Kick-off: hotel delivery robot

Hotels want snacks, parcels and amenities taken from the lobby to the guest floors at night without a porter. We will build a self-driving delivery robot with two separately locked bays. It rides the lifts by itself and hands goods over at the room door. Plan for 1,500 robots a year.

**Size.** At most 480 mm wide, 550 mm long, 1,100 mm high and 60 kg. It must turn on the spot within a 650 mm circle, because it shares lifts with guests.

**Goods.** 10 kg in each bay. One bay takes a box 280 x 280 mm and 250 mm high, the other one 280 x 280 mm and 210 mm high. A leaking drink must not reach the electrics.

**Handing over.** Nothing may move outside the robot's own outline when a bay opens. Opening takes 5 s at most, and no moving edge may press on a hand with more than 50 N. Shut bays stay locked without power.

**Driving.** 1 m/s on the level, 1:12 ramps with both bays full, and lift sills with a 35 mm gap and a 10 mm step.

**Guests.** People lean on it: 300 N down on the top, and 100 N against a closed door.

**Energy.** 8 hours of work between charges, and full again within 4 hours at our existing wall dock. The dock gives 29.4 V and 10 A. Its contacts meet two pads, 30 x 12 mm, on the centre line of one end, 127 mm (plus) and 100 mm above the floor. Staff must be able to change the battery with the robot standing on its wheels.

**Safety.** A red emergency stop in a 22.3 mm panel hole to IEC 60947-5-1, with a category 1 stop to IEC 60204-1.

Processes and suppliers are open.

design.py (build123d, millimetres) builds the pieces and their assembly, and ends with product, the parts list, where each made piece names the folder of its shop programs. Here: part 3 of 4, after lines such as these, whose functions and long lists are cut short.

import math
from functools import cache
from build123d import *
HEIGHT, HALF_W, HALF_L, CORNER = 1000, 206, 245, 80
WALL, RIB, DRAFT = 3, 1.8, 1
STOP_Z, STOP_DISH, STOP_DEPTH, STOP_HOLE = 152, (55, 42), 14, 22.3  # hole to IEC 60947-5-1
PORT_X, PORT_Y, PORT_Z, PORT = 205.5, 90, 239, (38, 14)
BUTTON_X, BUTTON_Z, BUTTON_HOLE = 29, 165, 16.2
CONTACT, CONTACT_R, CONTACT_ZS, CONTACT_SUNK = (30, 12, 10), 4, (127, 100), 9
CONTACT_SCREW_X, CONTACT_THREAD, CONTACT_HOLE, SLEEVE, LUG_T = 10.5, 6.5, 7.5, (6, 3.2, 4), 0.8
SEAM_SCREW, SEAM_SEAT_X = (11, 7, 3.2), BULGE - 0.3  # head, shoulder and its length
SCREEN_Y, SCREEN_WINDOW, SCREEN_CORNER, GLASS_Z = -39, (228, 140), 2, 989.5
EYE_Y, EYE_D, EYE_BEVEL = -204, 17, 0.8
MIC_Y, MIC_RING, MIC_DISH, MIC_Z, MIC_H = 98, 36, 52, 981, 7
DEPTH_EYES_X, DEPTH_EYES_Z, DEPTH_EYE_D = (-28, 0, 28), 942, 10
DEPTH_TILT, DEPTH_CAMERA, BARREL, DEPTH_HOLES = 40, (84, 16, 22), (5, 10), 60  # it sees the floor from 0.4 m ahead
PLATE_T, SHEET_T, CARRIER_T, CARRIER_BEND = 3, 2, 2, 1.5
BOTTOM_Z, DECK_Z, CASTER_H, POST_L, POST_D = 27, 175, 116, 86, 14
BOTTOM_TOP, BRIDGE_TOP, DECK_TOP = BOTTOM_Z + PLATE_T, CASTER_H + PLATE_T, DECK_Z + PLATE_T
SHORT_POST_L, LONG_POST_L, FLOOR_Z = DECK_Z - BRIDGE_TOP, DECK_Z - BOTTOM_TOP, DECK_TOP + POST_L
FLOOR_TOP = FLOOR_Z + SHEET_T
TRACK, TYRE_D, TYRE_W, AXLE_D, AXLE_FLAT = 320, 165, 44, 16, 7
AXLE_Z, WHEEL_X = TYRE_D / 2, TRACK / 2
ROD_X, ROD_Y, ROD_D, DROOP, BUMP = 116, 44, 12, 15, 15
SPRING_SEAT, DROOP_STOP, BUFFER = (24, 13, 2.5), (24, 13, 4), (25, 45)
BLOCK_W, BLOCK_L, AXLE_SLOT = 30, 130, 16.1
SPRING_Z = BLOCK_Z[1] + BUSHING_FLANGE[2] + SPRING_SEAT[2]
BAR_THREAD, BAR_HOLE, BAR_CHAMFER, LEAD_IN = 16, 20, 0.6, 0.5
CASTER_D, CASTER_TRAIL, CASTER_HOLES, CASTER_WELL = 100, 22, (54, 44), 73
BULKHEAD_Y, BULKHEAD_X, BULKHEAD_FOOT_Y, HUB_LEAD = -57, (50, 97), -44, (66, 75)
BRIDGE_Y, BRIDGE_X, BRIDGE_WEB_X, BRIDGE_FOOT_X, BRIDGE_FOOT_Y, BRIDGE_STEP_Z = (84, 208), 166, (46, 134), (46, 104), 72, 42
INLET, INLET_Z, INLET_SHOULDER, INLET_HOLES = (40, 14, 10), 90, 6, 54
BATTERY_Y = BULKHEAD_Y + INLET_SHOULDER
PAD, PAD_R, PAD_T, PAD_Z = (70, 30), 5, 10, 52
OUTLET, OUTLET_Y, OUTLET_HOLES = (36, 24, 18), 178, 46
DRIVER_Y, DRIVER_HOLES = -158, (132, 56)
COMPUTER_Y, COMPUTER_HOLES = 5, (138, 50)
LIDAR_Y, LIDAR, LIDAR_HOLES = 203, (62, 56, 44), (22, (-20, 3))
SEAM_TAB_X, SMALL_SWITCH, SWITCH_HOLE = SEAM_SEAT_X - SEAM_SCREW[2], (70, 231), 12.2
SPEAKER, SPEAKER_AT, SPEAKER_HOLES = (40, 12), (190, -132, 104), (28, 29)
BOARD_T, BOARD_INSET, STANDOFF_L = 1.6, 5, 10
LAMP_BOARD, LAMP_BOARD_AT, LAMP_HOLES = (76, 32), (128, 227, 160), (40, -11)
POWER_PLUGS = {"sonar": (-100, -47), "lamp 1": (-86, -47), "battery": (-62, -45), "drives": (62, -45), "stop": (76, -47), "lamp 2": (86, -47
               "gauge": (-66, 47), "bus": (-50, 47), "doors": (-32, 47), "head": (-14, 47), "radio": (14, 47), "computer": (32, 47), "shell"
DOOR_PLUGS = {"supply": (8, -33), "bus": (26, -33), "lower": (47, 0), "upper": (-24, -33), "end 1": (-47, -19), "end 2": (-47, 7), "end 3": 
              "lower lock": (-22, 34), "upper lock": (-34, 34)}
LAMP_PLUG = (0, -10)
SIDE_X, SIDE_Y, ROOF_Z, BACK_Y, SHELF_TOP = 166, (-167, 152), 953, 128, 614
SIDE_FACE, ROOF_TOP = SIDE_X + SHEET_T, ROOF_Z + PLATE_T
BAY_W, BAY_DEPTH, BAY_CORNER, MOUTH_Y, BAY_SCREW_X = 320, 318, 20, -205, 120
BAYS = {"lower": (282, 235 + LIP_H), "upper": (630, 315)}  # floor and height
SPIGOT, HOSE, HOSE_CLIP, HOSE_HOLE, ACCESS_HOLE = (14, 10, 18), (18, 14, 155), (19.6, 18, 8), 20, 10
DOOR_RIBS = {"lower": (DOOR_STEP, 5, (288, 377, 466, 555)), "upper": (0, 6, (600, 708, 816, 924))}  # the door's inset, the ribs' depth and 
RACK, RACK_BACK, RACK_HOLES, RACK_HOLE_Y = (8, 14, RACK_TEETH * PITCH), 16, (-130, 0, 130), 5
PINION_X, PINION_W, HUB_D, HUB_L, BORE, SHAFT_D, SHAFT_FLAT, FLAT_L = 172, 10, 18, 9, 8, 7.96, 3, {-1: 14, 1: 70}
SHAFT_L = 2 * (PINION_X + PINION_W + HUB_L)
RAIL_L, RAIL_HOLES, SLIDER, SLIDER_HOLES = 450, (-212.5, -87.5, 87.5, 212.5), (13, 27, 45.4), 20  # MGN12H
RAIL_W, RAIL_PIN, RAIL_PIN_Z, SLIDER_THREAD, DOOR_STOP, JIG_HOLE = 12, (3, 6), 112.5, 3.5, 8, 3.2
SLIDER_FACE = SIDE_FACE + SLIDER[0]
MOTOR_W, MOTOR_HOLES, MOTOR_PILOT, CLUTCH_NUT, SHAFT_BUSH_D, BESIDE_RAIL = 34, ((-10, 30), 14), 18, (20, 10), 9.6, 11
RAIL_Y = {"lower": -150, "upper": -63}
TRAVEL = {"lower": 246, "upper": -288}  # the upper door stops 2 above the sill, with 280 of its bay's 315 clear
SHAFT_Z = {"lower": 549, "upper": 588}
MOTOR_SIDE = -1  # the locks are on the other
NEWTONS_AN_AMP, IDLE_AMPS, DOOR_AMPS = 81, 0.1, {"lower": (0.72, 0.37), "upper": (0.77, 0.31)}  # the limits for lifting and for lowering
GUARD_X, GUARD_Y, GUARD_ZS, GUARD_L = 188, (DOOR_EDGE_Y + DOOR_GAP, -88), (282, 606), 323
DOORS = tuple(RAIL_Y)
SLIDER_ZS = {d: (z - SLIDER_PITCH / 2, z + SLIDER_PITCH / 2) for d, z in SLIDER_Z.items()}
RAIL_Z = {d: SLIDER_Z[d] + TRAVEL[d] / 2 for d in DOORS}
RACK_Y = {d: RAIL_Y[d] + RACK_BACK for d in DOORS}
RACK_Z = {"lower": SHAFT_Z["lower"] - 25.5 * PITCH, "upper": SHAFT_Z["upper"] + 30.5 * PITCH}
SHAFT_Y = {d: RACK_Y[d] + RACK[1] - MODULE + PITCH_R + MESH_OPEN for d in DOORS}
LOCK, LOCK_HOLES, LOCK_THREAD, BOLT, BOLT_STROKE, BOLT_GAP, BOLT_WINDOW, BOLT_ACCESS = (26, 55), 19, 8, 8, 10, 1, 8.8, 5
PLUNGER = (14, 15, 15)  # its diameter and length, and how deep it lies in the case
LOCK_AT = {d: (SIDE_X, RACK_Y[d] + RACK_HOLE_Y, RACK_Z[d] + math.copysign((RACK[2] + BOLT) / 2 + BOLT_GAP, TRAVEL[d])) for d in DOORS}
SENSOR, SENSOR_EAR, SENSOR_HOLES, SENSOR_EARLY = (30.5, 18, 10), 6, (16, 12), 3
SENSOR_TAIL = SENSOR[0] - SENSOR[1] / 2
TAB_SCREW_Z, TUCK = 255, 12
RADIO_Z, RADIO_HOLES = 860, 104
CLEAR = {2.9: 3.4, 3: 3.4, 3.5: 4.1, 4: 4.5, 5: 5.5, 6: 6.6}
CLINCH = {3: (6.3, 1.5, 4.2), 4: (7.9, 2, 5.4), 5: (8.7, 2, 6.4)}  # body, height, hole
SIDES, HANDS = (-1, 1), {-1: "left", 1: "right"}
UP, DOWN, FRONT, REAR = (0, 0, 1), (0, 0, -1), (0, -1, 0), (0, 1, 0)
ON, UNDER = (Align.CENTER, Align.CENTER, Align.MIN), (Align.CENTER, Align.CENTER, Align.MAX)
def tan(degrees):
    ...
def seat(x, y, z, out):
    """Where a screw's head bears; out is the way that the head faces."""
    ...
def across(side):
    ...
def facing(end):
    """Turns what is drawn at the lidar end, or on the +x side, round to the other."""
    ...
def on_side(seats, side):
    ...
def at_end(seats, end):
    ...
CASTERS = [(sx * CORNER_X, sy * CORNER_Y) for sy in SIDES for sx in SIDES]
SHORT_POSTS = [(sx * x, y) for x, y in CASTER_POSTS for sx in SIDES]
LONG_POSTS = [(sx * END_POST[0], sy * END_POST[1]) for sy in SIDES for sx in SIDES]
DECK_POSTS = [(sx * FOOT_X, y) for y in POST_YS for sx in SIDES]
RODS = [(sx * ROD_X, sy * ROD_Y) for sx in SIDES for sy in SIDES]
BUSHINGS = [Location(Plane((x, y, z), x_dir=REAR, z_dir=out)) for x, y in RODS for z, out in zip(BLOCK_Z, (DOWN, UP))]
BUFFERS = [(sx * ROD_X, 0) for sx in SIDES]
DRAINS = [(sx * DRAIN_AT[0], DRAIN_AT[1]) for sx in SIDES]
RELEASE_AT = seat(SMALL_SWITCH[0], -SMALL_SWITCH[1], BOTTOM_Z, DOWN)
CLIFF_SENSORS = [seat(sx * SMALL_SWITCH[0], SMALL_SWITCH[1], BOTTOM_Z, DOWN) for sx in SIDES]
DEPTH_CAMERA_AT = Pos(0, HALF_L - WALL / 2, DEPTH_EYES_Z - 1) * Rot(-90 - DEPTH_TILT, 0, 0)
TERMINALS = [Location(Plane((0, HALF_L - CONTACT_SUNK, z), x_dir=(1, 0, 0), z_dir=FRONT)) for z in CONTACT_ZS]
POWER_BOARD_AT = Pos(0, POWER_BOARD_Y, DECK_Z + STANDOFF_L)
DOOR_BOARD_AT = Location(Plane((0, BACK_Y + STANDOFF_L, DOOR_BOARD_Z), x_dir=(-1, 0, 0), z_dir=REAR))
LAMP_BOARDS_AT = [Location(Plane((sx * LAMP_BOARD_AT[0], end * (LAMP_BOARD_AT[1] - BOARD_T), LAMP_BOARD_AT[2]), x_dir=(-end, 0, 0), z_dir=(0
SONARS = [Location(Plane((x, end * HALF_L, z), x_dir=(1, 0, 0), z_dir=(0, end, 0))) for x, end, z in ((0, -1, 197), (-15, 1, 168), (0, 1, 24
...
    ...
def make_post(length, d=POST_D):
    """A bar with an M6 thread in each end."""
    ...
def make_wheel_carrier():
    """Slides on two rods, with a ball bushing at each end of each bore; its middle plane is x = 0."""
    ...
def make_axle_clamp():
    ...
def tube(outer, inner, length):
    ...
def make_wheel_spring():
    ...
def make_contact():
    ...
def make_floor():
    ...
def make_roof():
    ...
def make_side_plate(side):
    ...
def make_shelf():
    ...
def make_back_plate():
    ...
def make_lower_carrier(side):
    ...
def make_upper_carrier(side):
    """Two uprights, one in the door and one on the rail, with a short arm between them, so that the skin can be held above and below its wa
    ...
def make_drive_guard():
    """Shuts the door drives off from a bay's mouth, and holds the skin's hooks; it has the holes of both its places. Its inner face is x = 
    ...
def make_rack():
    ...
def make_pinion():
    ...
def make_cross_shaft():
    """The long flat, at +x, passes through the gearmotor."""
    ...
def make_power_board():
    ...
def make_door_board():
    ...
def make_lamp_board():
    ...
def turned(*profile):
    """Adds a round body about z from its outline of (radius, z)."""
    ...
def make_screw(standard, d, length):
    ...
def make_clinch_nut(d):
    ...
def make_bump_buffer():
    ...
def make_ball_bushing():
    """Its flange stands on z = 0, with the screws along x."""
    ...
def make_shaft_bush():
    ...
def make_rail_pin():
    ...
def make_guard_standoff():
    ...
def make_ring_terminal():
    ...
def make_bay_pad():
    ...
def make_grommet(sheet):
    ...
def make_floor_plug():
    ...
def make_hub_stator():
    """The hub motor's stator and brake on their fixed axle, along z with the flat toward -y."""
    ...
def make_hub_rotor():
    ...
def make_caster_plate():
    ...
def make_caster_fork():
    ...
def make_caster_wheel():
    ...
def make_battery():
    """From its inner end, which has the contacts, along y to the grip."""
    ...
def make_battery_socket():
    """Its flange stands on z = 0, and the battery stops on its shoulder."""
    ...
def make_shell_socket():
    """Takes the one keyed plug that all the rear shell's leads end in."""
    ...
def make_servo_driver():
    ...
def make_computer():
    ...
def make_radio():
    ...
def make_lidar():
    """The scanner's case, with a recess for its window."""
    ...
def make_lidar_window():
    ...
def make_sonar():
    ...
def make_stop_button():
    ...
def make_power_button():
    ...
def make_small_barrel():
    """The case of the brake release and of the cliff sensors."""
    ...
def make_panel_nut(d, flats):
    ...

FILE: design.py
def make_service_port():
    with BuildPart() as port:
        for (length, width), depth in ((PORT, 1.2), ((PORT[0] - 4, PORT[1] - 4), -12)):
            with BuildSketch():
                SlotOverall(length, width)
            extrude(amount=depth)
        add(box((-6.2, 6.2), (-2.4, 2.4), (-8, 2)), mode=Mode.SUBTRACT)  # USB type A
    return port.part


def make_speaker():
    (d, depth), (apart, above) = SPEAKER, SPEAKER_HOLES
    with BuildPart() as speaker:
        turned((0, 0), (d / 2, 0), (d / 2, depth), (d / 2 - 3, depth), (6, depth - 5), (0, depth - 3))
        with BuildSketch():
            with Locations((0, (above + 6) / 2)):
                RectangleRounded(d - 1, above + 6, 4)
            with Locations(*((s * apart / 2, above) for s in SIDES)):
                Circle(CLEAR[3] / 2, mode=Mode.SUBTRACT)
        extrude(amount=2)
    return speaker.part


def make_screen():
    """The touch computer, with its glass at z = 0."""
    ears = [Pos(0, -SCREEN_Y, -GLASS_Z) * s for s in SCREEN_SCREWS]
    with BuildPart() as screen:
        Box(SCREEN_WINDOW[0] + 12, SCREEN_WINDOW[1] + 14, 10, align=UNDER)
        add(box((-65, 65), (-45, 45), (-26, -10)))
        for s in ears:
            x, y, z = s.position
            add(box((x - math.copysign(8, x), x + math.copysign(4.5, x)), (y - 6, y + 6), (z, z + 1)))
        drill(ears, CLEAR[2.9], 1)
    return screen.part


def make_eye():
    with BuildPart() as camera:
        Box(38, 26, BOARD_T, align=ON)
        turned((0, 0), (EYE_D / 2 - 0.2, 0), (EYE_D / 2 - 0.2, 14.5), (4, 15.5), (0, 15.7))
        add(box((-4, 4), (5, 13), (-4, 0)))
        drill([Pos(s.position.X, 0, BOARD_T) for s in EYE_SCREWS], CLEAR[2.9])
    return camera.part


def make_microphones():
    with BuildPart() as ring:
        Cylinder(MIC_RING + 5, BOARD_T, align=ON)
        with PolarLocations(MIC_RING, 6, 30):
            Cylinder(3.5, MIC_H, align=ON)
        add(box((-4, 4), (-MIC_RING, 8 - MIC_RING), (-4, 0)))
        drill([Pos(s.position.X, 0, BOARD_T) for s in MIC_SCREWS], CLEAR[2.9])
    return ring.part


def make_depth_camera():
    """It looks along z, with the fronts of its three lenses at z = 0."""
    d, length = BARREL
    with BuildPart() as camera:
        with Locations((0, 0, -length)):
            Box(*DEPTH_CAMERA, align=UNDER)
        fillet(camera.edges().filter_by(Axis.Z), 2)
        add(pins([Pos(x, 0) for x in DEPTH_EYES_X], d, length))
        drill([seat(s * DEPTH_HOLES / 2, 0, -length - DEPTH_CAMERA[2], DOWN) for s in SIDES], 3, 6)
    return camera.part


def make_rail():
    """MGN12, along z, standing out toward +x."""
    with BuildPart() as rail:
        add(box((0, 8), (-RAIL_W / 2, RAIL_W / 2), (-RAIL_L / 2, RAIL_L / 2)))
        add([box((5, 6.6), (s * 5, s * 7), (-RAIL_L, RAIL_L)) for s in SIDES], mode=Mode.SUBTRACT)
        holes = [seat(8, 0, RAIL_HOLES[0] + 25 * k, across(1)) for k in range(RAIL_L // 25)]
        drill(holes, 3.5)
        drill(holes, 6, 4.5)
    return rail.part


def make_slider():
    high, wide, length = SLIDER
    with BuildPart() as block:
        add(box((3, high), (-wide / 2, wide / 2), (-length / 2, length / 2)))
        add(box((0, 8.05), (-6.03, 6.03), (-length, length)), mode=Mode.SUBTRACT)
        add([box((5.03, 6.57), (s * 5.03, s * 7), (-length / 2, length / 2)) for s in SIDES])
        drill([seat(high, j * SLIDER_HOLES / 2, k * SLIDER_HOLES / 2, across(1)) for j in SIDES for k in SIDES], 3, SLIDER_THREAD)
    return block.part


def make_gearmotor():
    """The worm gearmotor's case; its mounting face is x = 0."""
    with BuildPart() as case:
        add(box((-MOTOR_W, 0), (-20, 38), (-20, 20)))
        fillet(case.edges().filter_by(Axis.X), 4)
        add([Solid.make_cylinder(r, length, Plane((-MOTOR_W / 2, 38, 0), z_dir=REAR)) for r, length in ((15.5, 57), (14, 69))])
        add(pins([seat(SHEET_T, 0, 0, across(1))], MOTOR_PILOT - 0.04, SHEET_T))
        drill([seat(SHEET_T, 0, 0, across(1))], 15.1, MOTOR_W + SHEET_T)
        drill([seat(0, y, k * MOTOR_HOLES[1], across(1)) for y in MOTOR_HOLES[0] for k in SIDES], 4, 8)
    return case.part


def make_gearmotor_output():
    """The hollow output, with the slip clutch's nut and the shaft's set screw behind the case."""
    d, length = CLUTCH_NUT
    with BuildPart() as hub:
        add([*pins([seat(0, 0, 0, across(1))], 15, MOTOR_W + 1), *pins([seat(-MOTOR_W - 0.1, 0, 0, across(1))], d, length)])
        with BuildSketch(Plane.YZ):
            Circle(BORE / 2)
            with Locations((0, SHAFT_FLAT + 1.03)):
                Rectangle(BORE, 2, mode=Mode.SUBTRACT)
        extrude(amount=2 * MOTOR_W, both=True, mode=Mode.SUBTRACT)
        drill([seat(-MOTOR_W - length / 2, 0, d / 2, UP)], 3, d / 2)
    return hub.part


def make_door_lock():
    """The solenoid's case, which holds the bolt's spring; its mounting face is x = 0."""
    (side, length), (d, long, deep), way = LOCK, PLUNGER, BOLT / 2 + 0.05
    with BuildPart() as case:
        add(box((-length, 0), (-side / 2, side / 2), (-side / 2, side / 2)))
        fillet(case.edges().filter_by(Axis.X), 2)
        add(box((-deep, 0), (-way, way), (-way, way)), mode=Mode.SUBTRACT)
        drill([seat(-deep, 0, 0, across(1))], d + 0.1, long + BOLT_STROKE)
        drill([seat(0, 0, k * LOCK_HOLES / 2, across(1)) for k in SIDES], 3, LOCK_THREAD)
    return case.part


def make_lock_bolt():
    """Thrown, as it stands without current."""
    d, long, deep = PLUNGER
    with BuildPart() as bolt:
        add(box((-deep, SLIDER_FACE - SIDE_X - 0.5), (-BOLT / 2, BOLT / 2), (-BOLT / 2, BOLT / 2)))
        fillet(bolt.edges().filter_by(Axis.X), 1)
        chamfer(bolt.faces().sort_by(Axis.X)[-1].edges(), LEAD_IN)
        add(pins([seat(-deep, 0, 0, across(1))], d, long))
    return bolt.part


def make_end_sensor():
    """Flat type; it senses above its origin, and its lead leaves toward +x."""
    _, wide, high = SENSOR
    with BuildPart() as sensor:
        Box(wide, wide, high, align=ON)
        add(box((0, SENSOR_TAIL), (-wide / 2, wide / 2), (0, SENSOR_EAR)))
        drill([Pos(SENSOR_HOLES[0], k * SENSOR_HOLES[1] / 2, SENSOR_EAR) for k in SIDES], 3.2)
    return sensor.part


# ---------------------------------------------------------------- the screws, by kind
def both(table):
    return [s for door in DOORS for s in table[door]]


# Machine and set screws carry a locking patch, and tapping screws none; their names give only the size or the use
SCREWS = {
    "Screw M6x20": (("ISO7380", 6, 20), CLAMP_SCREWS),
    "Screw M6x16": (("ISO7380", 6, 16), ROD_SCREWS + SHORT_POST_SCREWS + LONG_POST_SCREWS + DECK_SCREWS + HIGH_POST_SCREWS + FLOOR_SCREWS),
    "Screw M6x10": (("ISO7380", 6, 10), BUFFER_SCREWS),
    "Screw M5x8": (("ISO7380", 5, 8), BRIDGE_SCREWS + CASTER_SCREWS + CAGE_SCREWS + BULKHEAD_SCREWS),
    "Seam screw": (("SHOULDER", 4, SEAM_SCREW[2] + 6), SEAM_SCREWS),
    "Screw M4x8": (("ISO7380", 4, 8), DRIVER_SCREWS + COMPUTER_SCREWS + HATCH_SCREWS + BACK_SCREWS + ROOF_SCREWS + RIDGE_SCREWS + MOTOR_SCREWS + GUARD_SCREWS + both(FASCIA_SCREWS)
                   + SKIN_SCREWS + SIDE_TAB_SCREWS + REAR_TAB_SCREWS + BUSHING_SCREWS + HOOP_SCREWS),
    "Screw M4x6": (("ISO7380", 4, 6), FOOT_SCREWS + SHELF_SCREWS + RADIO_SCREWS),
    "Screw M3x12": (("ISO7380", 3, 12), STOP_SCREWS),
    "Screw M3x10": (("ISO7380", 3, 10), SENSOR_SCREWS),
    "Terminal screw": (("CAPTIVE", 3, 9.2), TERMINAL_SCREWS),
    "Screw M3x8": (("ISO7380", 3, 8), LIDAR_SCREWS + DEPTH_SCREWS + CONTACT_SCREWS + SPEAKER_SCREWS + INLET_SCREWS + OUTLET_SCREWS + both(RACK_SCREWS) + LOCK_SCREWS),
    "Screw M3x6": (("ISO7380", 3, 6), POWER_BOARD_SCREWS + DOOR_BOARD_SCREWS),
    "Screw M3x5": (("ISO7380", 3, 5), both(SLIDER_SCREWS)),
    "Rail screw": (("ISO4762", 3, 8), RAIL_SCREWS),
    "Pinion set screw": (("ISO4026", 4, 6), PINION_SCREWS),
    "Collar set screw": (("ISO4026", 3, 4), COLLAR_SCREWS),
    "Tapping screw large": (("TAPPING", 3.5, 13), CAP_SCREWS + both(LINER_SCREWS)),
    "Tapping screw small": (("TAPPING", 2.9, 9.5), LAMP_SCREWS + SILL_SCREWS + both(DOOR_SCREWS) + SCREEN_SCREWS + EYE_SCREWS + MIC_SCREWS),
}


def screws(name):
    size, seats = SCREWS[name]
    return [s * make_screw(*size) for s in seats]


def nuts(d):
    """The clinch nuts of one size, each with its sheet."""
    return [(sheet, s) for sheet, sizes in NUTS.items() for s in sizes.get(d, [])]


def outward(side, x, y, z):
    """Lays a round piece along x, its z pointing out of that side and its y up."""
    return Location(Plane((side * x, y, z), x_dir=(0, side, 0), z_dir=across(side)))


# ---------------------------------------------------------------- cables
def plug(board, spots, name):
    return tuple((board * Pos(*spots[name], BOARD_T)).position)


def cable(d, colour, *corners, moving=None):
    """A lead through its corners, each rounded; up to its first corner it may ride on a moving body."""
    points, through = [Vector(c) for c in corners], []
    ways = [(b - a).normalized() for a, b in zip(points, points[1:])]
    through.append((points[0], ways[0]))
    for corner, before, after in zip(points[1:], ways, ways[1:]):
        lead = 3.3 * d * tan(before.get_angle(after) / 2)
        through += [(corner - before * lead, before), (corner + after * lead, after)]
    through.append((points[-1], ways[-1]))
    return {"d": d, "finish": f"{colour} rubber", "through": [[moving if moving and k < 3 else "frame", [round(v, 2) for v in p], [round(v, 3) for v in w]] for k, (p, w) in enumerate(through)]}


def from_power(name, z):
    """The first two corners of a lead that rises from a plug of the power board."""
    x, y, low = plug(POWER_BOARD_AT, POWER_PLUGS, name)
    return (x, y, low), (x, y, z)


def from_doors(name, y):
    x, _, z = start = plug(DOOR_BOARD_AT, DOOR_PLUGS, name)
    return start, (x, y, z)


def harness():
    def computer(x, end):
        return (x, COMPUTER_Y + end * 62, DECK_TOP + 24), (x, COMPUTER_Y + end * 43, DECK_TOP + 24)

    def outlet(x, z, y):
        """The last two corners of a lead of the rear shell, which ends in the shell's one plug."""
        return (x, y, z), (x, OUTLET_Y + OUTLET[1] / 2, z)

    inlet_y, outlet_y, lug_y = BULKHEAD_Y - 12, OUTLET_Y - OUTLET[1] / 2, HALF_L - CONTACT_SUNK - SLEEVE[2] - 1.9
    leads = [
        # battery and drives
        cable(7, "red", *from_power("battery", 242), (-48, -93, 242), (-48, -93, 140), (-8, -105, INLET_Z), (-8, inlet_y, INLET_Z)),
        cable(3, "grey", *from_power("gauge", 215), (-57, -80, 215), (-57, -80, 130), (10, -84, 112), (10, -84, INLET_Z), (10, inlet_y, INLET_Z)),
        cable(7, "red", *from_power("drives", 242), (48, -93, 242), (48, -93, 140), (25, -138, 100), (25, -138, 62)),
        cable(4, "red", *from_power("brakes", 212), (100, -100, 212), (58, -82, 212), (58, -82, 165), (70, -120, 155), (25, -168, 120), (25, -168, 62)),
        cable(3, "green", *from_power("release", 220), (38, -108, 220), (38, -80, 220), (38, -80, 150), (10, -110, 130), (10, -180, 115), (38, -231, 90), (70, -231, 80), (70, -231, 52)),
        cable(4, "blue", *computer(-30, -1)[::-1], (-39, -78, 202), (-39, -78, 160), (-10, -120, 140), (-25, -138, 100), (-25, -138, 62)),
        cable(4, "red", *from_power("computer", 208), (30, -80, 208), *computer(30, -1)),
        cable(3, "blue", *from_power("bus", 208), (-20, -90, 208), *computer(-14, -1)),
        # the front shell's leads, which are plugged in at the board's outer edge
        cable(4, "yellow", *from_power("stop", 213), (76, -235, 213), (76, -235, 165), (38, -228, 165), (38, -158, 152), (0, -158, 152), (0, -186, 152)),
        cable(3, "yellow", (-5, -186, 146), (-5, -168, 146), (-5, -168, 115), (-15, -203, 90), (-15, -203, 62)),
        cable(3, "grey", *from_power("sonar", 225), (0, -218, 225), (0, -218, 197), (0, -229, 197)),
        # the rear shell's leads, and from their socket on
        cable(3, "red", (0, lug_y, CONTACT_ZS[0] + 12), (0, lug_y, 153), (0, 209, 153), *outlet(0, 133, 209)),
        cable(3, "black", (0, lug_y, CONTACT_ZS[1] + 12), *outlet(0, 124, lug_y)),
        cable(3, "green", (BUTTON_X, 213, BUTTON_Z), (BUTTON_X, 202, BUTTON_Z), *outlet(7, 133, 202)),
        cable(3, "grey", (-15, 229, 168), (-15, 204, 168), *outlet(-7, 133, 204)),
        cable(3, "grey", (3, 229, 248), (3, 214, 248), (44, 205, 240), (44, 150, 240), (44, 150, 183), (44, 232, 183), (44, 232, 148), *outlet(14, 133, 216)),
        cable(3, "grey", (12 - PORT_X, PORT_Y, PORT_Z), (-150, PORT_Y, PORT_Z), (-44, 150, PORT_Z), (-44, 150, 183), (-44, 232, 183), (-44, 232, 148), *outlet(-14, 133, 216)),
        cable(6, "red", *from_power("charge", 228), (-100, 60, 228), (-8, 107, 228), (-8, 107, 128), (-10, outlet_y, 128)),
        cable(5, "white", *from_power("shell", 228), (90, 60, 228), (8, 107, 228), (8, 107, 128), (10, outlet_y, 128)),
        cable(4, "grey", *computer(6, 1)[::-1], (0, 96, 202), (0, 96, 125), (0, outlet_y, 125)),
        cable(4, "grey", *computer(-38, 1)[::-1], (-30, 125, 195), (0, 150, 195), (0, 173, 195)),
        # the trunk
        cable(5, "red", *from_power("doors", 245), (-8, 176, 245), (-8, 176, 637), from_doors("supply", 0)[0]),
        cable(4, "red", *from_power("head", 253), (-18, 155, 253), (-9, 187, 251), (-9, 187, 968), (-20, 140, 968), (-20, 6, 968)),
        cable(3, "red", *from_power("radio", 256), (18, 160, 256), (0, 190, 251), (0, 190, 770), (20, 144, 800), (20, 144, 827)),
        cable(4, "blue", *computer(34, 1)[::-1], (30, 130, 238), (9, 183, 238), (9, 183, 700), (-20, 170, 750), (-20, 144, 800), (-20, 144, 827)),
        cable(3, "blue", *computer(-8, 1)[::-1], (0, 85, 237), (2, 169, 237), (2, 169, 540), (-26, 165, 600), *from_doors("bus", 165)[::-1]),
        cable(4, "blue", (0, 144, 893), (0, 144, 912), (5, 176, 925), (5, 176, 968), (20, 140, 968), (20, 6, 968)),
        # head
        cable(3, "black", (0, -84, 968), (0, EYE_Y + 40, 967), (0, EYE_Y + 13, 967)),
        cable(3, "black", (0, 6, 972), (0, 25, 972), (0, 45, 979), (0, MIC_Y - MIC_RING, 979)),
        cable(3, "black", (40, 6, 968), (40, 40, 968), (90, 130, 964), (90, 227, 960), (DEPTH_CAMERA[0] / 2, 227, 960)),
    ]
    for k, (s, wheel) in enumerate(HANDS.items(), 1):
        lamp_x, lamp_y, lamp_z = s * LAMP_BOARD_AT[0], LAMP_BOARD_AT[1] - BOARD_T, LAMP_BOARD_AT[2] + LAMP_PLUG[1]
        (cliff_x, cliff_y), (_, speaker_y, speaker_z) = SMALL_SWITCH, SPEAKER_AT
        leads += [
            # the hub's lead slides in a wide grommet as the wheel rises and falls
            cable(7, "black", (s * (ROD_X - BLOCK_W / 2), 0, AXLE_Z), (s * HUB_LEAD[0], 0, AXLE_Z), (s * HUB_LEAD[0], -106, 64), (s * 24, -106, 64), moving=f"{wheel} carrier"),
            cable(4, "white", *from_power(f"lamp {k}", 208), (s * 86, -235, 208), (s * 86, -235, lamp_z), (s * 86, -191, lamp_z), (lamp_x, -191, lamp_z), (lamp_x, -lamp_y, lamp_z)),
            cable(4, "white", (lamp_x, lamp_y, lamp_z), (lamp_x, 205, lamp_z), (s * 85, 208, 158), (s * 62, 228, 156), (s * 40, 224, 128), *outlet(s * 10, 124, 220)),
            cable(3, "grey", (s * cliff_x, cliff_y, 52), (s * cliff_x, cliff_y, 144), (s * 66, 192, 144), (s * 10, 91, 150), (s * 10, 91, 196), *computer(21 * s - 1, 1)),
            cable(3, "black", (s * 196, speaker_y + SPEAKER[0] / 2, speaker_z), (s * 196, -100, speaker_z), (s * 196, -100, 198), (s * 135, -85, 198), (s * 85, COMPUTER_Y, 198), (s * 65, COMPUTER_Y, 198)),
        ]
    for k, pair in enumerate(CORNER_SONARS):
        leads.append(cable(3, "grey", *((pair * Pos(0, 0, z)).position for z in (-16, -30)), (SIDES[k] * 15, 216, 248), (SIDES[k] * 15, 231, 248)))
    for door, way in zip(DOORS, (165, 157)):
        x, z = MOTOR_SIDE * (SIDE_X - 17), SHAFT_Z[door]
        leads.append(cable(5, "black", *from_doors(door, way), (x, way, z), (x, SHAFT_Y[door] + 107, z)))
    # the locks' leads pass between the cross shafts, and through the back plate's window
    for door, (_, y, z) in LOCK_AT.items():
        socket_at, before = from_doors(f"{door} lock", 172)
        x, level = before[0], sum(SHAFT_Z.values()) / 2
        leads.append(cable(3, "black", (SIDE_X - LOCK[1], y, z), (x, y, z), (x, y + 50, level), (x, before[1], level), before, socket_at))
    # the end sensors' leads run back along the floor or under the roof, clear of the racks
    for k, (sensor, z, way) in enumerate(zip(END_SENSORS, (FLOOR_TOP + 2, 940, FLOOR_TOP + 2, 930), (162, 162, 157, 157))):
        x, y, _ = tail = (sensor * Pos(SENSOR_TAIL, 0, 4)).position
        run = [(x, y, z), (x + 17, y + 6, z), (x + 17, way, z)] if k == 0 else [(x, y, z), (x, way, z)]
        socket_at, before = from_doors(f"end {k + 1}", way)
        leads.append(cable(3, "grey", tail, *run, (110, way, z), (85, way, before[2]), before, socket_at))
    return leads


# ---------------------------------------------------------------- words for the product's lists
def copies(piece, count, first=1):
    return [f"{piece}-{k}" for k in range(first, first + count)]


def names(seats):
    """The copies of the screws that sit at these seats."""
    known = {id(s): f"{name}-{k + 1}" for name, (_, places) in SCREWS.items() for k, s in enumerate(places)}
    return [known[id(s)] for s in seats]


def sheets_of(table):
    return [sheet for sheet, seats in table.items() for _ in seats]

def put(what, way=None, travel=40):
    step = {"put": [what] if isinstance(what, str) else what}
    return {**step, "from": list(way), "travel": travel} if way else step


def by_way(seats, labels, travel):
    """One step for each way that these fasteners come from."""
    ways = {}
    for s, name in zip(seats, labels):
        ways.setdefault(tuple(round(v, 3) + 0 for v in Plane(s).z_dir), []).append(name)
    return [put(group, way, travel) for way, group in ways.items()]


def drive_in(seats, travel=22):
    return by_way(seats, names(seats), travel)


def with_nuts(sheet):
    """Lays a sheet down and presses its clinch nuts in."""
    own = [(s, f"Clinch nut M{d}-{k}") for d in CLINCH for k, (owner, s) in enumerate(nuts(d), 1) if owner == sheet]
    return [put(sheet), *by_way(*zip(*own), 8)]


def group(name, *steps):
    return {"group": name, "steps": list(steps)}


def tucked(skin, way):
    """A skin goes on low, and is lifted so that its tabs enter the cap."""
    return {"put": [skin], "path": [[0, 0, -TUCK - 1], [100 * v for v in way]]}


def made(folder, material, finish):
    return {"folder": folder, "material": material, "finish": finish}


def bought(name, finish, material, grams, *threads):
    piece = {"bought": name, "finish": finish, "material": material, "grams": grams}
    return {**piece, "threads": list(threads)} if threads else piece


def thread(d, start, end, male=False, pitch=None):
    return {"male": male, "d": d, "pitch": pitch or {3: 0.5, 4: 0.7, 5: 0.8, 6: 1}[d], "from": list(start), "to": list(end)}


def assembly_order():
    def caster(n):
        return group(f"caster {n}", put([f"Caster plate-{n}", f"Caster fork-{n}", f"Caster wheel-{n}"]))

    def casters(end, first):
        """Two casters and four short posts go on the bulkhead or the bridge."""
        return [put(copies("Short post", 4, 2 * first - 1), UP), *drive_in(at_end(SHORT_POST_SCREWS, end)),
                put(f"@caster {first}", DOWN), put(f"@caster {first + 1}", DOWN), *drive_in(at_end(CASTER_SCREWS, end), 18)]

    def wheel_slide(k, side):
        return [group(f"carrier {k}", put(f"Wheel carrier-{k}"), *by_way(on_side(BUSHINGS, side), copies("Ball bushing", 4, 4 * k - 3), 30), *drive_in(on_side(BUSHING_SCREWS, side))),
                put(f"@carrier {k}", UP, LONG_POST_L)]

    def wheel(k, side):
        return [group(f"hub {k}", put([f"Hub stator-{k}", f"Hub rotor-{k}"])), put(f"@hub {k}", across(side), 120), put(f"Axle clamp-{k}", DOWN, 55), *drive_in(on_side(CLAMP_SCREWS, side), 65),
                put(f"Wheel guard {HANDS[side]}-1", across(side), 100), *drive_in(on_side(HOOP_SCREWS, side))]

    def side_plate(k, side, plate):
        out, first = across(side), 2 * k - 1
        if side == MOTOR_SIDE:
            fittings = [*(put([f"Gearmotor-{n}", f"Gearmotor output-{n}"], across(-side)) for n in (1, 2)), *drive_in(MOTOR_SCREWS)]
        else:
            fittings = [put(copies("Shaft bush", 2), out, 10), put(copies("End sensor", 4), out), *drive_in(SENSOR_SCREWS),
                        *(put([f"Door lock-{n}", f"Lock bolt-{n}"], across(-side)) for n in (1, 2)), *drive_in(LOCK_SCREWS)]
        # the blocks are slid to mid-stroke while the rails' screws go in
        parked = {c: [0, 0, TRAVEL[d] / 2] for n, d in enumerate(DOORS, first) for c in copies("Rail block", 2, 2 * n - 1)}
        return [
            *(group(f"guide {n}", put([f"Rail-{n}", *copies("Rail block", 2, 2 * n - 1)])) for n in (first, first + 1)),
            group(plate, *with_nuts(f"{plate}-1"), put(copies("Rail pin", 4, 4 * k - 3), out, 10),
                  *(put(f"@guide {n}", out) for n in (first, first + 1)), *({**step, "aside": parked} for step in drive_in(on_side(RAIL_SCREWS, side))),
                  put(copies("Door stop", 4, 4 * k - 3), out), *drive_in(on_side(STOP_SCREWS, side)), *fittings),
            put(f"@{plate}", UP), *drive_in(on_side(FLOOR_SCREWS + FOOT_SCREWS, side))]

    def door(k, name):
        title, first = name.title(), 2 * k - 1
        return [
            group(f"{name} door", put(f"{title} door-1"), put(f"{title} door lining-1", REAR), put([f"{title} carrier left-1", f"{title} carrier right-1"], REAR), *drive_in(DOOR_SCREWS[name])),
            put(f"@{name} door", FRONT, 200), *drive_in(SLIDER_SCREWS[name]),
            *({"put": [f"Rack-{first + n}"], "path": [[0, 10.5, 0], [60 * side, 0, 0]]} for n, side in enumerate(SIDES)), *drive_in(RACK_SCREWS[name]),
            *(put(f"Pinion-{first + n}", across(side)) for n, side in enumerate(SIDES)), *drive_in(PINION_SCREWS[first - 1:first + 1], 10)]

    def lamps(k, end):
        out, back = (0, end, 0), (0, -end, 0)
        return [put([f"Lens right-{k}", f"Lens left-{k}"], out), put(copies("Lamp board", 2, 2 * k - 1), back), *drive_in(at_end(LAMP_SCREWS, end))]

    return [
        *with_nuts("Bottom plate-1"), put(["Brake release-1", *copies("Cliff sensor", 2)], DOWN), put(copies("Barrel nut", 3), UP),
        put("Servo driver-1", UP), *drive_in(DRIVER_SCREWS), put(copies("Long post", 4), UP), *drive_in(LONG_POST_SCREWS),
        *(caster(n) for n in range(1, 5)),
        group("bulkhead", *with_nuts("Bulkhead-1"), put([*copies("Plate grommet", 2, 5), "Battery socket-1"], REAR), *drive_in(INLET_SCREWS), *casters(-1, 1)),
        put("@bulkhead", UP, 200), *drive_in(BULKHEAD_SCREWS), put("Battery cage-1", UP, 160), *drive_in(CAGE_SCREWS),
        group("bridge", *with_nuts("Caster bridge-1"), put("Shell socket-1", UP), *drive_in(OUTLET_SCREWS), *casters(1, 3)),
        put("@bridge", UP, 200), *drive_in(BRIDGE_SCREWS),
        # the rods' screws are tightened once the carriers have lined them up; the deck presses the springs down
        put(copies("Guide rod", 4), UP), *drive_in(ROD_SCREWS), put(copies("Droop stop", 4), UP, LONG_POST_L), *wheel_slide(1, -1), *wheel_slide(2, 1),
        put(copies("Spring seat", 4), UP, 60), put(copies("Wheel spring", 4), UP, 60),
        group("deck", *with_nuts("Deck-1"), put(copies("Standoff", 6), DOWN), put(copies("Plate grommet", 3), UP),
              put(copies("Bump buffer", 2), DOWN), *drive_in(BUFFER_SCREWS), put(copies("Post", 6), UP), *drive_in(HIGH_POST_SCREWS),
              put(["Lidar-1", "Lidar window-1"], UP), *drive_in(LIDAR_SCREWS), put("Computer-1", UP, 100), *drive_in(COMPUTER_SCREWS),
              put("Speaker-1", across(-1)), put("Speaker-2", across(1)), *drive_in(SPEAKER_SCREWS)),
        put("@deck", UP, 120), *drive_in(DECK_SCREWS), put("Power board-1", UP, 100), *drive_in(POWER_BOARD_SCREWS),
        # the trunk, and every lead of the chassis but the hubs', is plugged in here, before the floor goes on
        group("floor", *with_nuts("Floor-1"), put("Sill-1", UP), *drive_in(SILL_SCREWS), put(["Sheet grommet-1", *copies("Floor plug", len(FLOOR_PLUGS)), *copies("Bay pad", 2)], UP),
              put(copies("Drain hose", 2), DOWN), put(copies("Hose clip", 2), DOWN, HOSE[2])),
        put("@floor", UP, HOSE[2]),
        *side_plate(1, -1, "Side plate left"), *side_plate(2, 1, "Side plate right"),
        *(put(f"Cross shaft-{k + 1}", across(-MOTOR_SIDE), SHAFT_L) for k, d in enumerate(DOORS)), *drive_in(COLLAR_SCREWS, 8),
        group("shelf", *with_nuts("Shelf-1")), {"put": ["@shelf"], "path": [[0, 0, 19], [0, -340, 0]]}, *drive_in(SHELF_SCREWS), put(copies("Bay pad", 2, 3), UP),
        group("back", *with_nuts("Back plate-1"), put(copies("Standoff", 4, 7), FRONT),
              put("Door board-1", REAR), *drive_in(DOOR_BOARD_SCREWS), put("Radio-1", REAR), *drive_in(RADIO_SCREWS)),
        put("@back", REAR, 80), *drive_in(BACK_SCREWS),
        group("roof", put("Roof-1"), put("Plate grommet-4", UP), put("Depth camera-1", Plane(DEPTH_CAMERA_AT).z_dir), *drive_in(DEPTH_SCREWS)),
        put("@roof", UP), *drive_in(ROOF_SCREWS + RIDGE_SCREWS),
        group("head", put("Top cap-1"), put("Screen gasket-1", DOWN, 70), put(["Screen-1", "Top camera-1", "Microphone ring-1"], DOWN, 70), *drive_in(SCREEN_SCREWS + EYE_SCREWS + MIC_SCREWS)),
        {"put": ["@head"], "path": [[0, 4, 0], [0, 0, 60]]}, *drive_in(CAP_SCREWS),
        put(["Lower liner-1", "Upper liner-1"], FRONT, 380), *drive_in(both(FASCIA_SCREWS) + both(LINER_SCREWS)), put("Bay lip-1", UP, 20), put("Bay fence-1", FRONT),
        *door(1, "lower"), *door(2, "upper"), *by_way(GUARD_STANDOFFS, copies("Guard standoff", 8), 20),
        # the upper guards go in low, and slide up behind the carriers' arms
        *({"put": [f"Drive guard-{k}"], "path": [[3.5 * side, 0, 0], [0, 0, 8 - GUARD_L], [40 * side, 0, 0]]} for k, side in zip((3, 4), SIDES)),
        put("Drive guard-1", across(-1)), put("Drive guard-2", across(1)), *drive_in(GUARD_SCREWS),
        tucked("Side skin left-1", across(-1)), tucked("Side skin right-1", across(1)), *drive_in(SKIN_SCREWS + SIDE_TAB_SCREWS),
        tucked("Rear panel-1", REAR), *drive_in(REAR_TAB_SCREWS),
        # the wheels go in from the sides, and are changed that way with the robot on blocks and the shells off
        *wheel(1, -1), *wheel(2, 1),
        # the battery slides onto its socket from the lidar end, and comes out that way with the robot standing and the rear shell off
        put("Battery-1", REAR, 320), group("hatch", put("Battery hatch-1"), put("Battery pad-1", FRONT)),
        {"put": ["@hatch"], "turn": {"at": [0, BRIDGE_Y[1] + SHEET_T, BOTTOM_TOP], "axis": across(-1), "angle": 12}, "path": [[0, 0, PLATE_T + 1], [0, 60, 0]]}, *drive_in(HATCH_SCREWS),
        group("front shell", put("Front shell-1"), *lamps(1, -1), put("Sonar pair-1", REAR), put("Stop button-1", FRONT, 70), put("Stop nut-1", REAR, 50)),
        put("@front shell", FRONT, 280),
        group("rear shell", put("Rear shell-1"), *lamps(2, 1), put(copies("Sonar pair", 2, 2), FRONT),
              *(put(f"Sonar pair-{4 + k}", -Plane(s).z_dir, 15) for k, s in enumerate(CORNER_SONARS)),
              put("Power button-1", REAR), put("Button nut-1", FRONT), put("Service port-1", across(-1)), put(copies("Charging contact", 2), REAR), *drive_in(CONTACT_SCREWS),
              put(copies("Terminal sleeve", 2), FRONT), put(copies("Ring terminal", 2), FRONT), *drive_in(TERMINAL_SCREWS)),
        put("@rear shell", REAR, 260), *drive_in(SEAM_SCREWS),
    ]


if __name__ == "__main__":
    lens, mirrored_lens = make_lens(1), make_lens(-1)
    stop_at, button_at = seat(0, STOP_DEPTH - HALF_L, STOP_Z, FRONT), seat(BUTTON_X, HALF_L, BUTTON_Z, REAR)
    post, short_post, long_post, rack, pinion, shaft = make_post(POST_L), make_post(SHORT_POST_L), make_post(LONG_POST_L), make_rack(), make_pinion(), make_cross_shaft()
    carrier, rod, stator, rotor, guard = make_wheel_carrier(), make_post(LONG_POST_L, ROD_D), make_hub_stator(), make_hub_rotor(), make_drive_guard()
    caster_plate, caster_fork, caster_wheel, rail, slider = make_caster_plate(), make_caster_fork(), make_caster_wheel(), make_rail(), make_slider()
    linings_at = {d: Location(Plane((0, lining_y(d), (zs[0] + zs[-1]) / 2), x_dir=(1, 0, 0), z_dir=REAR)) for d, (_, _, zs) in DOOR_RIBS.items()}
    assembly = Compound(children=[
        Location() * make_bottom_plate(),  # Bottom plate-1
        Location() * make_wheel_guard(-1),  # Wheel guard left-1
        Location() * make_wheel_guard(1),  # Wheel guard right-1
        Location() * make_bulkhead(),  # Bulkhead-1
        Location() * make_caster_bridge(),  # Caster bridge-1
        *[Pos(x, y, CASTER_H) * caster_plate for x, y in CASTERS],  # Caster plate
        *[Pos(x, y, CASTER_H) * caster_fork for x, y in CASTERS],  # Caster fork
        *[outward(1, x, y - CASTER_TRAIL, CASTER_D / 2) * caster_wheel for x, y in CASTERS],  # Caster wheel
        *[Pos(x, y, DECK_TOP) * post for x, y in DECK_POSTS],  # Post
        *[Pos(x, y, BRIDGE_TOP) * short_post for x, y in SHORT_POSTS],  # Short post
        *[Pos(x, y, BOTTOM_TOP) * long_post for x, y in LONG_POSTS],  # Long post
        *[Pos(x, y, BOTTOM_TOP) * rod for x, y in RODS],  # Guide rod
        *[Pos(x, y, BOTTOM_TOP) * tube(*DROOP_STOP) for x, y in RODS],  # Droop stop
        *[Pos(s * ROD_X, 0, 0) * carrier for s in SIDES],  # Wheel carrier
        *[s * make_ball_bushing() for s in BUSHINGS],  # Ball bushing
        *[Pos(x, y, SPRING_Z - SPRING_SEAT[2]) * tube(*SPRING_SEAT) for x, y in RODS],  # Spring seat
        *[Pos(x, y, SPRING_Z) * make_wheel_spring() for x, y in RODS],  # Wheel spring
        *[outward(s, WHEEL_X, 0, AXLE_Z) * stator for s in SIDES],  # Hub stator
        *[outward(s, WHEEL_X, 0, AXLE_Z) * rotor for s in SIDES],  # Hub rotor
        *[Pos(s * ROD_X, 0, AXLE_Z - AXLE_FLAT) * make_axle_clamp() for s in SIDES],  # Axle clamp
        *[Pos(x, y, DECK_Z) * make_bump_buffer() for x, y in BUFFERS],  # Bump buffer
        Pos(0, BATTERY_Y, BOTTOM_TOP) * make_battery(),  # Battery-1
        Pos(0, BULKHEAD_Y, INLET_Z) * Rot(-90, 0, 0) * make_battery_socket(),  # Battery socket-1
        Pos(0, BRIDGE_Y[1], PAD_Z) * Rot(90, 0, 0) * make_battery_pad(),  # Battery pad-1
        Location() * make_battery_hatch(),  # Battery hatch-1
        Location() * make_battery_cage(),  # Battery cage-1
        Pos(0, OUTLET_Y, BRIDGE_TOP) * make_shell_socket(),  # Shell socket-1
        Pos(0, DRIVER_Y, BOTTOM_TOP) * Rot(0, 0, 90) * make_servo_driver(),  # Servo driver-1
        RELEASE_AT * make_small_barrel(),  # Brake release-1
        *[s * make_small_barrel() for s in CLIFF_SENSORS],  # Cliff sensor
        *[s * Pos(0, 0, -PLATE_T) * make_panel_nut(12, 14) for s in (RELEASE_AT, *CLIFF_SENSORS)],  # Barrel nut
        Location() * make_deck(),  # Deck-1
        *[s * tube(4.2, 3, STANDOFF_L) for seats in STANDOFFS.values() for s in seats],  # Standoff
        *[s * make_grommet(PLATE_T) for seats in GROMMETS.values() for s in seats],  # Plate grommet
        POWER_BOARD_AT * make_power_board(),  # Power board-1
        Pos(0, COMPUTER_Y, DECK_TOP) * make_computer(),  # Computer-1
        Pos(0, LIDAR_Y, DECK_TOP) * make_lidar(),  # Lidar-1
        Pos(0, LIDAR_Y, DECK_TOP) * make_lidar_window(),  # Lidar window-1
        *[outward(s, *SPEAKER_AT) * make_speaker() for s in SIDES],  # Speaker
        Location() * make_front_shell(),  # Front shell-1
        Location() * make_rear_shell(),  # Rear shell-1
        *[facing(e) * lens for e in SIDES],  # Lens right
        *[facing(e) * mirrored_lens for e in SIDES],  # Lens left
        *[at * make_lamp_board() for at in LAMP_BOARDS_AT],  # Lamp board
        *[at * make_sonar() for at in SONARS + CORNER_SONARS],  # Sonar pair
        stop_at * make_stop_button(),  # Stop button-1
        stop_at * Pos(0, 0, -WALL) * make_panel_nut(22, 26),  # Stop nut-1
        button_at * make_power_button(),  # Power button-1
        button_at * Pos(0, 0, -WALL) * make_panel_nut(16, 19),  # Button nut-1
        outward(-1, PORT_X, PORT_Y, PORT_Z) * make_service_port(),  # Service port-1
        *[Location(Plane((0, HALF_L - CONTACT_SUNK, z), x_dir=(1, 0, 0), z_dir=REAR)) * make_contact() for z in CONTACT_ZS],  # Charging contact
        *[s * tube(*SLEEVE) for s in TERMINALS],  # Terminal sleeve
        *[s * Pos(0, 0, SLEEVE[2]) * Rot(0, 0, 180) * make_ring_terminal() for s in TERMINALS],  # Ring terminal
        Location() * make_floor(),  # Floor-1
        Location() * make_sill(),  # Sill-1
        *[Pos(x, y, FLOOR_Z - 1 - HOSE[2]) * tube(*HOSE) for x, y in DRAINS],  # Drain hose
        *[Pos(x, y, FLOOR_Z - 4 - HOSE_CLIP[2]) * tube(*HOSE_CLIP) for x, y in DRAINS],  # Hose clip
        *[s * make_floor_plug() for s in FLOOR_PLUGS],  # Floor plug
        Location() * make_side_plate(-1),  # Side plate left-1
        Location() * make_side_plate(1),  # Side plate right-1
        Location() * make_shelf(),  # Shelf-1
        Location() * make_back_plate(),  # Back plate-1
        Location() * make_roof(),  # Roof-1
        FLOOR_GROMMET * make_grommet(SHEET_T),  # Sheet grommet-1
        *[seat(*p, DOWN) * make_bay_pad() for p in BAY_PADS],  # Bay pad
        Location() * make_liner("lower"),  # Lower liner-1
        Location() * make_liner("upper"),  # Upper liner-1
        Pos(0, MOUTH_Y, BAYS["lower"][0]) * Rot(DRAFT, 0, 0) * make_bay_lip(),  # Bay lip-1
        Pos(0, MOUTH_Y, BAYS["upper"][0]) * make_bay_fence(),  # Bay fence-1
        DOOR_BOARD_AT * make_door_board(),  # Door board-1
        Location(Plane((0, BACK_Y + SHEET_T, RADIO_Z), x_dir=(-1, 0, 0), z_dir=REAR)) * make_radio(),  # Radio-1
        *[Pos(s * SIDE_FACE, RAIL_Y[d], RAIL_Z[d]) * facing(s) * rail for s in SIDES for d in DOORS],  # Rail
        *[Pos(s * SIDE_FACE, RAIL_Y[d], z) * facing(s) * slider for s in SIDES for d in DOORS for z in SLIDER_ZS[d]],  # Rail block
        *[s * tube(DOOR_STOP, 3.2, DOOR_STOP) for s in DOOR_STOPS],  # Door stop
        *[s * Pos(0, 0, -RAIL_PIN[1]) * make_rail_pin() for s in RAIL_PINS],  # Rail pin
        *[s * make_guard_standoff() for s in GUARD_STANDOFFS],  # Guard standoff
        *[Pos(x, 0, z) * guard for z in GUARD_ZS for x in (-GUARD_X - SHEET_T, GUARD_X)],  # Drive guard
        *[s * make_end_sensor() for s in END_SENSORS],  # End sensor
        *[Pos(MOTOR_SIDE * SIDE_X, SHAFT_Y[d], SHAFT_Z[d]) * Rot(0, 90 - 90 * MOTOR_SIDE, 0) * make_gearmotor() for d in DOORS],  # Gearmotor
        *[Pos(MOTOR_SIDE * SIDE_X, SHAFT_Y[d], SHAFT_Z[d]) * facing(MOTOR_SIDE) * make_gearmotor_output() for d in DOORS],  # Gearmotor output
        *[s * make_shaft_bush() for s in SHAFT_BUSHES],  # Shaft bush

        *[Pos(LOCK_AT[d]) * make_door_lock() for d in DOORS],  # Door lock
        *[Pos(LOCK_AT[d]) * make_lock_bolt() for d in DOORS],  # Lock bolt
        *[Pos(0, SHAFT_Y[d], SHAFT_Z[d]) * facing(MOTOR_SIDE) * shaft for d in DOORS],  # Cross shaft
        *[outward(s, PINION_X, SHAFT_Y[d], SHAFT_Z[d]) * pinion for d in DOORS for s in SIDES],  # Pinion
        *[Pos(s * (SLIDER_FACE - RACK[0] / 2), RACK_Y[d], RACK_Z[d]) * rack for d in DOORS for s in SIDES],  # Rack
        Location() * make_lower_carrier(-1),  # Lower carrier left-1
        Location() * make_lower_carrier(1),  # Lower carrier right-1
        Location() * make_upper_carrier(-1),  # Upper carrier left-1
        Location() * make_upper_carrier(1),  # Upper carrier right-1
        Location() * make_lower_door(),  # Lower door-1
        Location() * make_upper_door(),  # Upper door-1
        linings_at["lower"] * make_lining("lower"),  # Lower door lining-1
        linings_at["upper"] * make_lining("upper"),  # Upper door lining-1
        Location() * make_side_skin(-1),  # Side skin left-1
        Location() * make_side_skin(1),  # Side skin right-1
        Location() * make_rear_panel(),  # Rear panel-1
        Location() * make_top_cap(),  # Top cap-1
        Pos(0, SCREEN_Y, GLASS_Z) * make_screen_gasket(),  # Screen gasket-1
        Pos(0, SCREEN_Y, GLASS_Z) * make_screen(),  # Screen-1
        Pos(0, EYE_Y, EYE_SCREWS[0].position.Z) * make_eye(),  # Top camera-1
        Pos(0, MIC_Y, MIC_Z) * make_microphones(),  # Microphone ring-1
        DEPTH_CAMERA_AT * make_depth_camera(),  # Depth camera-1
        *[s * make_clinch_nut(3) for _, s in nuts(3)],  # Clinch nut M3
        *[s * make_clinch_nut(4) for _, s in nuts(4)],  # Clinch nut M4
        *[s * make_clinch_nut(5) for _, s in nuts(5)],  # Clinch nut M5
        *screws("Screw M6x20"),  # Screw M6x20
        *screws("Screw M6x16"),  # Screw M6x16
        *screws("Screw M6x10"),  # Screw M6x10
        *screws("Screw M5x8"),  # Screw M5x8
        *screws("Seam screw"),  # Seam screw
        *screws("Terminal screw"),  # Terminal screw
        *screws("Screw M4x8"),  # Screw M4x8
        *screws("Screw M4x6"),  # Screw M4x6
        *screws("Screw M3x12"),  # Screw M3x12
        *screws("Screw M3x10"),  # Screw M3x10
        *screws("Screw M3x8"),  # Screw M3x8
        *screws("Screw M3x6"),  # Screw M3x6
        *screws("Screw M3x5"),  # Screw M3x5
        *screws("Rail screw"),  # Rail screw
        *screws("Pinion set screw"),  # Pinion set screw
        *screws("Collar set screw"),  # Collar set screw
        *screws("Tapping screw large"),  # Tapping screw large
        *screws("Tapping screw small"),  # Tapping screw small
    ])

    WHITE, BLUE, STEEL, BLACK, ALU = "#ecebe6 plastic", "#7b9fc2 plastic", "zinc steel", "black plastic", "aluminium"
    HUB = "hub servo motor 6.5 inch 24 V 150 W 5 Nm with encoder and 6 Nm spring-applied brake"
    CASTER = "twin-wheel swivel caster 100 mm"
    GUIDE = f"linear guide MGN12H x {RAIL_L} with two blocks"
    GEARMOTOR = "worm gear motor 5840 24 V 20 W 100:1 60 rpm with Hall encoder, hollow D shaft and 1.3 Nm slip clutch"
    SCANNER = "lidar 5 V 2 W 25 m"
    SOLENOID = f"solenoid bolt actuator 24 V 8 W, stroke {BOLT_STROKE}, thrown by its own spring"
    wheels = list(zip((1, 2), SIDES, ("left", "right")))
    doors = list(zip((1, 2), DOORS))
    lift = {d: round((amps - IDLE_AMPS) * NEWTONS_AN_AMP) for d, (amps, _) in DOOR_AMPS.items()}

    product = {
        "name": "Hotel delivery robot",
        "yearly": 1500,
        "pieces": {
            "Top cap": made("top_cap", "ABS", WHITE),
            "Upper door": made("upper_door", "ABS", BLUE),
            "Lower door": made("lower_door", "ABS", BLUE),
            "Side skin left": made("side_skin_left", "ABS", BLUE),
            "Side skin right": made("side_skin_right", "ABS", BLUE),
            "Rear panel": made("rear_panel", "ABS", BLUE),
            "Sill": made("sill", "ABS", WHITE),
            "Front shell": made("front_shell", "ABS", WHITE),
            "Rear shell": made("rear_shell", "ABS", WHITE),
            "Lens right": made("lens_right", "PC", "#c9dcff plastic"),
            "Lens left": made("lens_left", "PC", "#c9dcff plastic"),
            "Lower liner": made("lower_liner", "ABS", "#d5d7d8 plastic"),
            "Upper liner": made("upper_liner", "ABS", "#d5d7d8 plastic"),
            "Lower door lining": made("lower_door_lining", "ABS", "#d5d7d8 plastic"),
            "Upper door lining": made("upper_door_lining", "ABS", "#d5d7d8 plastic"),
            "Bay lip": made("bay_lip", "ABS", "#d5d7d8 plastic"),
            "Bay fence": made("bay_fence", "ABS", "#d5d7d8 plastic"),
            "Bulkhead": made("bulkhead", "mild steel S235", "black paint"),
            "Bottom plate": made("bottom_plate", "mild steel S235", "black paint"),
            "Caster bridge": made("caster_bridge", "mild steel S235", "black paint"),
            "Battery cage": made("battery_cage", "steel DC01", STEEL),
            "Battery hatch": made("battery_hatch", "steel DC01", "black paint"),
            "Screen gasket": made("screen_gasket", "foam", "black rubber"),
            "Battery pad": made("battery_pad", "foam", "black rubber"),
            "Deck": made("deck", "aluminium 5052-H32", ALU),
            "Post": made("post", "aluminium 6061-T6", ALU),
            "Short post": made("short_post", "aluminium 6061-T6", ALU),
            "Long post": made("long_post", "aluminium 6061-T6", ALU),
            "Guide rod": made("guide_rod", "hardened shaft steel", "steel"),
            "Wheel spring": made("wheel_spring", "spring steel", "blackened steel"),
            "Wheel guard left": made("wheel_guard_left", "mild steel S235", "black paint"),
            "Wheel guard right": made("wheel_guard_right", "mild steel S235", "black paint"),
            "Wheel carrier": made("wheel_carrier", "aluminium 6061-T6", ALU),
            "Axle clamp": made("axle_clamp", "aluminium 6061-T6", ALU),
            "Charging contact": made("charging_contact", "brass C360", "nickel"),
            "Floor": made("floor", "steel DC01", STEEL),
            "Side plate left": made("side_plate_left", "steel DC01", "black paint"),
            "Side plate right": made("side_plate_right", "steel DC01", "black paint"),
            "Shelf": made("shelf", "steel DC01", STEEL),
            "Back plate": made("back_plate", "aluminium 5052-H32", ALU),
            "Roof": made("roof", "aluminium 5052-H32", ALU),
            "Lower carrier left": made("lower_carrier_left", "steel DC01", "black paint"),
            "Lower carrier right": made("lower_carrier_right", "steel DC01", "black paint"),
            "Upper carrier left": made("upper_carrier_left", "steel DC01", "black paint"),
            "Upper carrier right": made("upper_carrier_right", "steel DC01", "black paint"),
            "Drive guard": made("drive_guard", "aluminium 5052-H32", "black paint"),
            "Rack": made("rack", "acetal (POM)", BLACK),
            "Pinion": made("pinion", "steel C45", "blackened steel"),
            "Cross shaft": made("cross_shaft", "steel C45", "steel"),
            "Power board": made("power_board", "FR4", "green plastic"),
            "Door board": made("door_board", "FR4", "green plastic"),
            "Lamp board": made("lamp_board", "FR4", "white plastic"),
            "Hub stator": bought(HUB, "steel", "steel", 1650),
            "Hub rotor": bought(HUB, "black rubber", "aluminium", 1800),
            "Caster plate": bought(CASTER, STEEL, "steel", 120),
            "Caster fork": bought(CASTER, "grey plastic", "PA6", 150),
            "Caster wheel": bought(CASTER, "grey plastic", "PA6", 200),
            "Rail": bought(GUIDE, "steel", "steel", 292),
            "Rail block": bought(GUIDE, "steel", "steel", 54, *(thread(3, (SLIDER[0], j * 10, k * 10), (SLIDER[0] - SLIDER_THREAD, j * 10, k * 10)) for j in SIDES for k in SIDES)),
            "Gearmotor": bought(GEARMOTOR, STEEL, "zinc", 340, *(thread(4, (0, y, k * MOTOR_HOLES[1]), (-8, y, k * MOTOR_HOLES[1])) for y in MOTOR_HOLES[0] for k in SIDES)),
            "Gearmotor output": bought(GEARMOTOR, "steel", "steel", 60, thread(3, (-MOTOR_W - CLUTCH_NUT[1] / 2, 0, CLUTCH_NUT[0] / 2), (-MOTOR_W - CLUTCH_NUT[1] / 2, 0, SHAFT_FLAT))),
            "Door lock": bought(SOLENOID, STEEL, "steel", 120, *(thread(3, (0, 0, k * LOCK_HOLES / 2), (-LOCK_THREAD, 0, k * LOCK_HOLES / 2)) for k in SIDES)),
            "Lock bolt": bought(SOLENOID, "steel", "steel", 30),
            "Shaft bush": bought("polymer clip bearing 8 x 9.6 for 2 mm sheet", "dark grey plastic", "PA6", 0.2),
            "Rail pin": {"bought": f"ISO2338 {RAIL_PIN[0]}x{RAIL_PIN[1]}"},
            "Guard standoff": bought("hexagon standoff M4 x 20, male and female", STEEL, "steel", 6, thread(4, (0, 0, 0), (0, 0, -6), True), thread(4, (0, 0, 20), (0, 0, 10))),
            "Ball bushing": bought("flanged linear ball bushing LMH12UU", "steel", "steel", 60),
            "Spring seat": {"bought": f"ISO7089 M{ROD_D}"},
            "Droop stop": bought("self-adhesive rubber washer 13 x 24 x 4", "black rubber", "rubber NBR", 2),
            "Drain hose": bought(f"silicone hose 14 x 18, {HOSE[2]} long", "grey rubber", "silicone", 18),
            "Hose clip": bought("ear clip 18 for hose", "steel", "stainless steel", 3),
            "Floor plug": bought("closed grommet 10 for 2 mm sheet", "black rubber", "rubber EPDM", 0.5),
            "Bump buffer": bought("rubber buffer 25 x 45 with M6 female thread", "black rubber", "rubber", 32, thread(6, (0, 0, 0), (0, 0, -9))),
            "Door stop": bought("steel spacer sleeve 3.2 x 8 x 8", STEEL, "steel", 3),
            "Terminal sleeve": bought("brass spacer sleeve 3.2 x 6 x 4", "nickel", "brass", 0.7),
            "Ring terminal": bought("crimp ring terminal M3 for 1.5 mm2, 19 A", "nickel", "copper", 0.7),
            "Plate grommet": bought("grommet 38 for 3 mm sheet", "black rubber", "rubber", 4),
            "Sheet grommet": bought("grommet 38 for 2 mm sheet", "black rubber", "rubber", 4),
            "Bay pad": {"bought": "FOOT 20x16"},
            "Battery": bought("plug-in lithium battery pack 25.2 V 24 Ah 40 A with protection board, thermistor and RS485 gauge", "blue plastic", "ABS", 4000),
            "Battery socket": bought("floating blind-mate battery socket 2 x 45 A with 4 signal pins", BLACK, "PA6", 25),
            "Shell socket": bought("keyed chassis socket 2 x 15 A with 12 signal pins", BLACK, "PA6", 20),
            "Servo driver": bought("two-channel hub servo driver 24 V 2 x 15 A with CAN and stop input", "black paint", "aluminium", 420),
            "Computer": bought("navigation computer 24 V 15 W with inertial unit, CAN, RS485, USB hub and amplifier", "dark grey paint", "aluminium", 620),
            "Radio": bought("4G, Wi-Fi and LoRa router 12 V 4 W", "black paint", "aluminium", 200),
            "Screen": bought("10.1 inch touch display with computer 12 V 8 W", "#23282e plastic", "glass", 560),
            "Lidar": bought(SCANNER, "white plastic", "aluminium", 170, *(thread(3, (s * LIDAR_HOLES[0], y, 0), (s * LIDAR_HOLES[0], y, 7)) for s in SIDES for y in LIDAR_HOLES[1])),
            "Lidar window": bought(SCANNER, BLACK, "PC", 20),
            "Sonar pair": bought("ultrasonic sensor pair 5 V RS485", BLACK, "ABS", 12),
            "Top camera": bought("USB camera module 5 V", BLACK, "ABS", 12),
            "Depth camera": bought("USB depth camera 5 V 2 W", BLACK, "aluminium", 55, *(thread(3, *((s * DEPTH_HOLES / 2, 0, z - BARREL[1] - DEPTH_CAMERA[2]) for z in (0, 6))) for s in SIDES)),
            "Microphone ring": bought("USB six-microphone array 5 V", BLACK, "FR4", 22),
            "Speaker": bought("boxed speaker 40 mm 4 ohm 3 W", BLACK, "ABS", 25),
            "End sensor": bought("flat inductive sensor 18 x 10 x 30.5, 5 mm range, NPN 10 to 30 V", "orange plastic", "ABS", 10),
            "Stop button": bought("emergency stop switch 22 mm 2 NC 24 V 3 A", "#a8322d plastic", "PA6", 40, thread(22, (0, 0, 0), (0, 0, -14), True, 1)),
            "Stop nut": bought("panel nut M22 x 1", STEEL, "brass", 5, thread(22, (0, 0, 0), (0, 0, -3.5), False, 1)),
            "Power button": bought("latching push switch 16 mm 24 V 5 A", "steel", "stainless steel", 18, thread(16, (0, 0, 0), (0, 0, -14), True, 1)),
            "Button nut": bought("panel nut M16 x 1", STEEL, "brass", 3, thread(16, (0, 0, 0), (0, 0, -3.5), False, 1)),
            "Brake release": bought("momentary push switch 12 mm 24 V 2 A", "steel", "stainless steel", 10, thread(12, (0, 0, 0), (0, 0, -12), True, 1)),
            "Cliff sensor": bought("time-of-flight distance sensor M12 5 V RS485", BLACK, "ABS", 8, thread(12, (0, 0, 0), (0, 0, -12), True, 1)),
            "Barrel nut": bought("panel nut M12 x 1", STEEL, "brass", 2, thread(12, (0, 0, 0), (0, 0, -3.5), False, 1)),
            "Service port": bought("panel USB socket", "grey plastic", "ABS", 6),
            **{f"Clinch nut M{d}": {"bought": f"CLINCH M{d}"} for d in CLINCH},
            "Standoff": {"bought": f"STANDOFF M3x{STANDOFF_L}"},
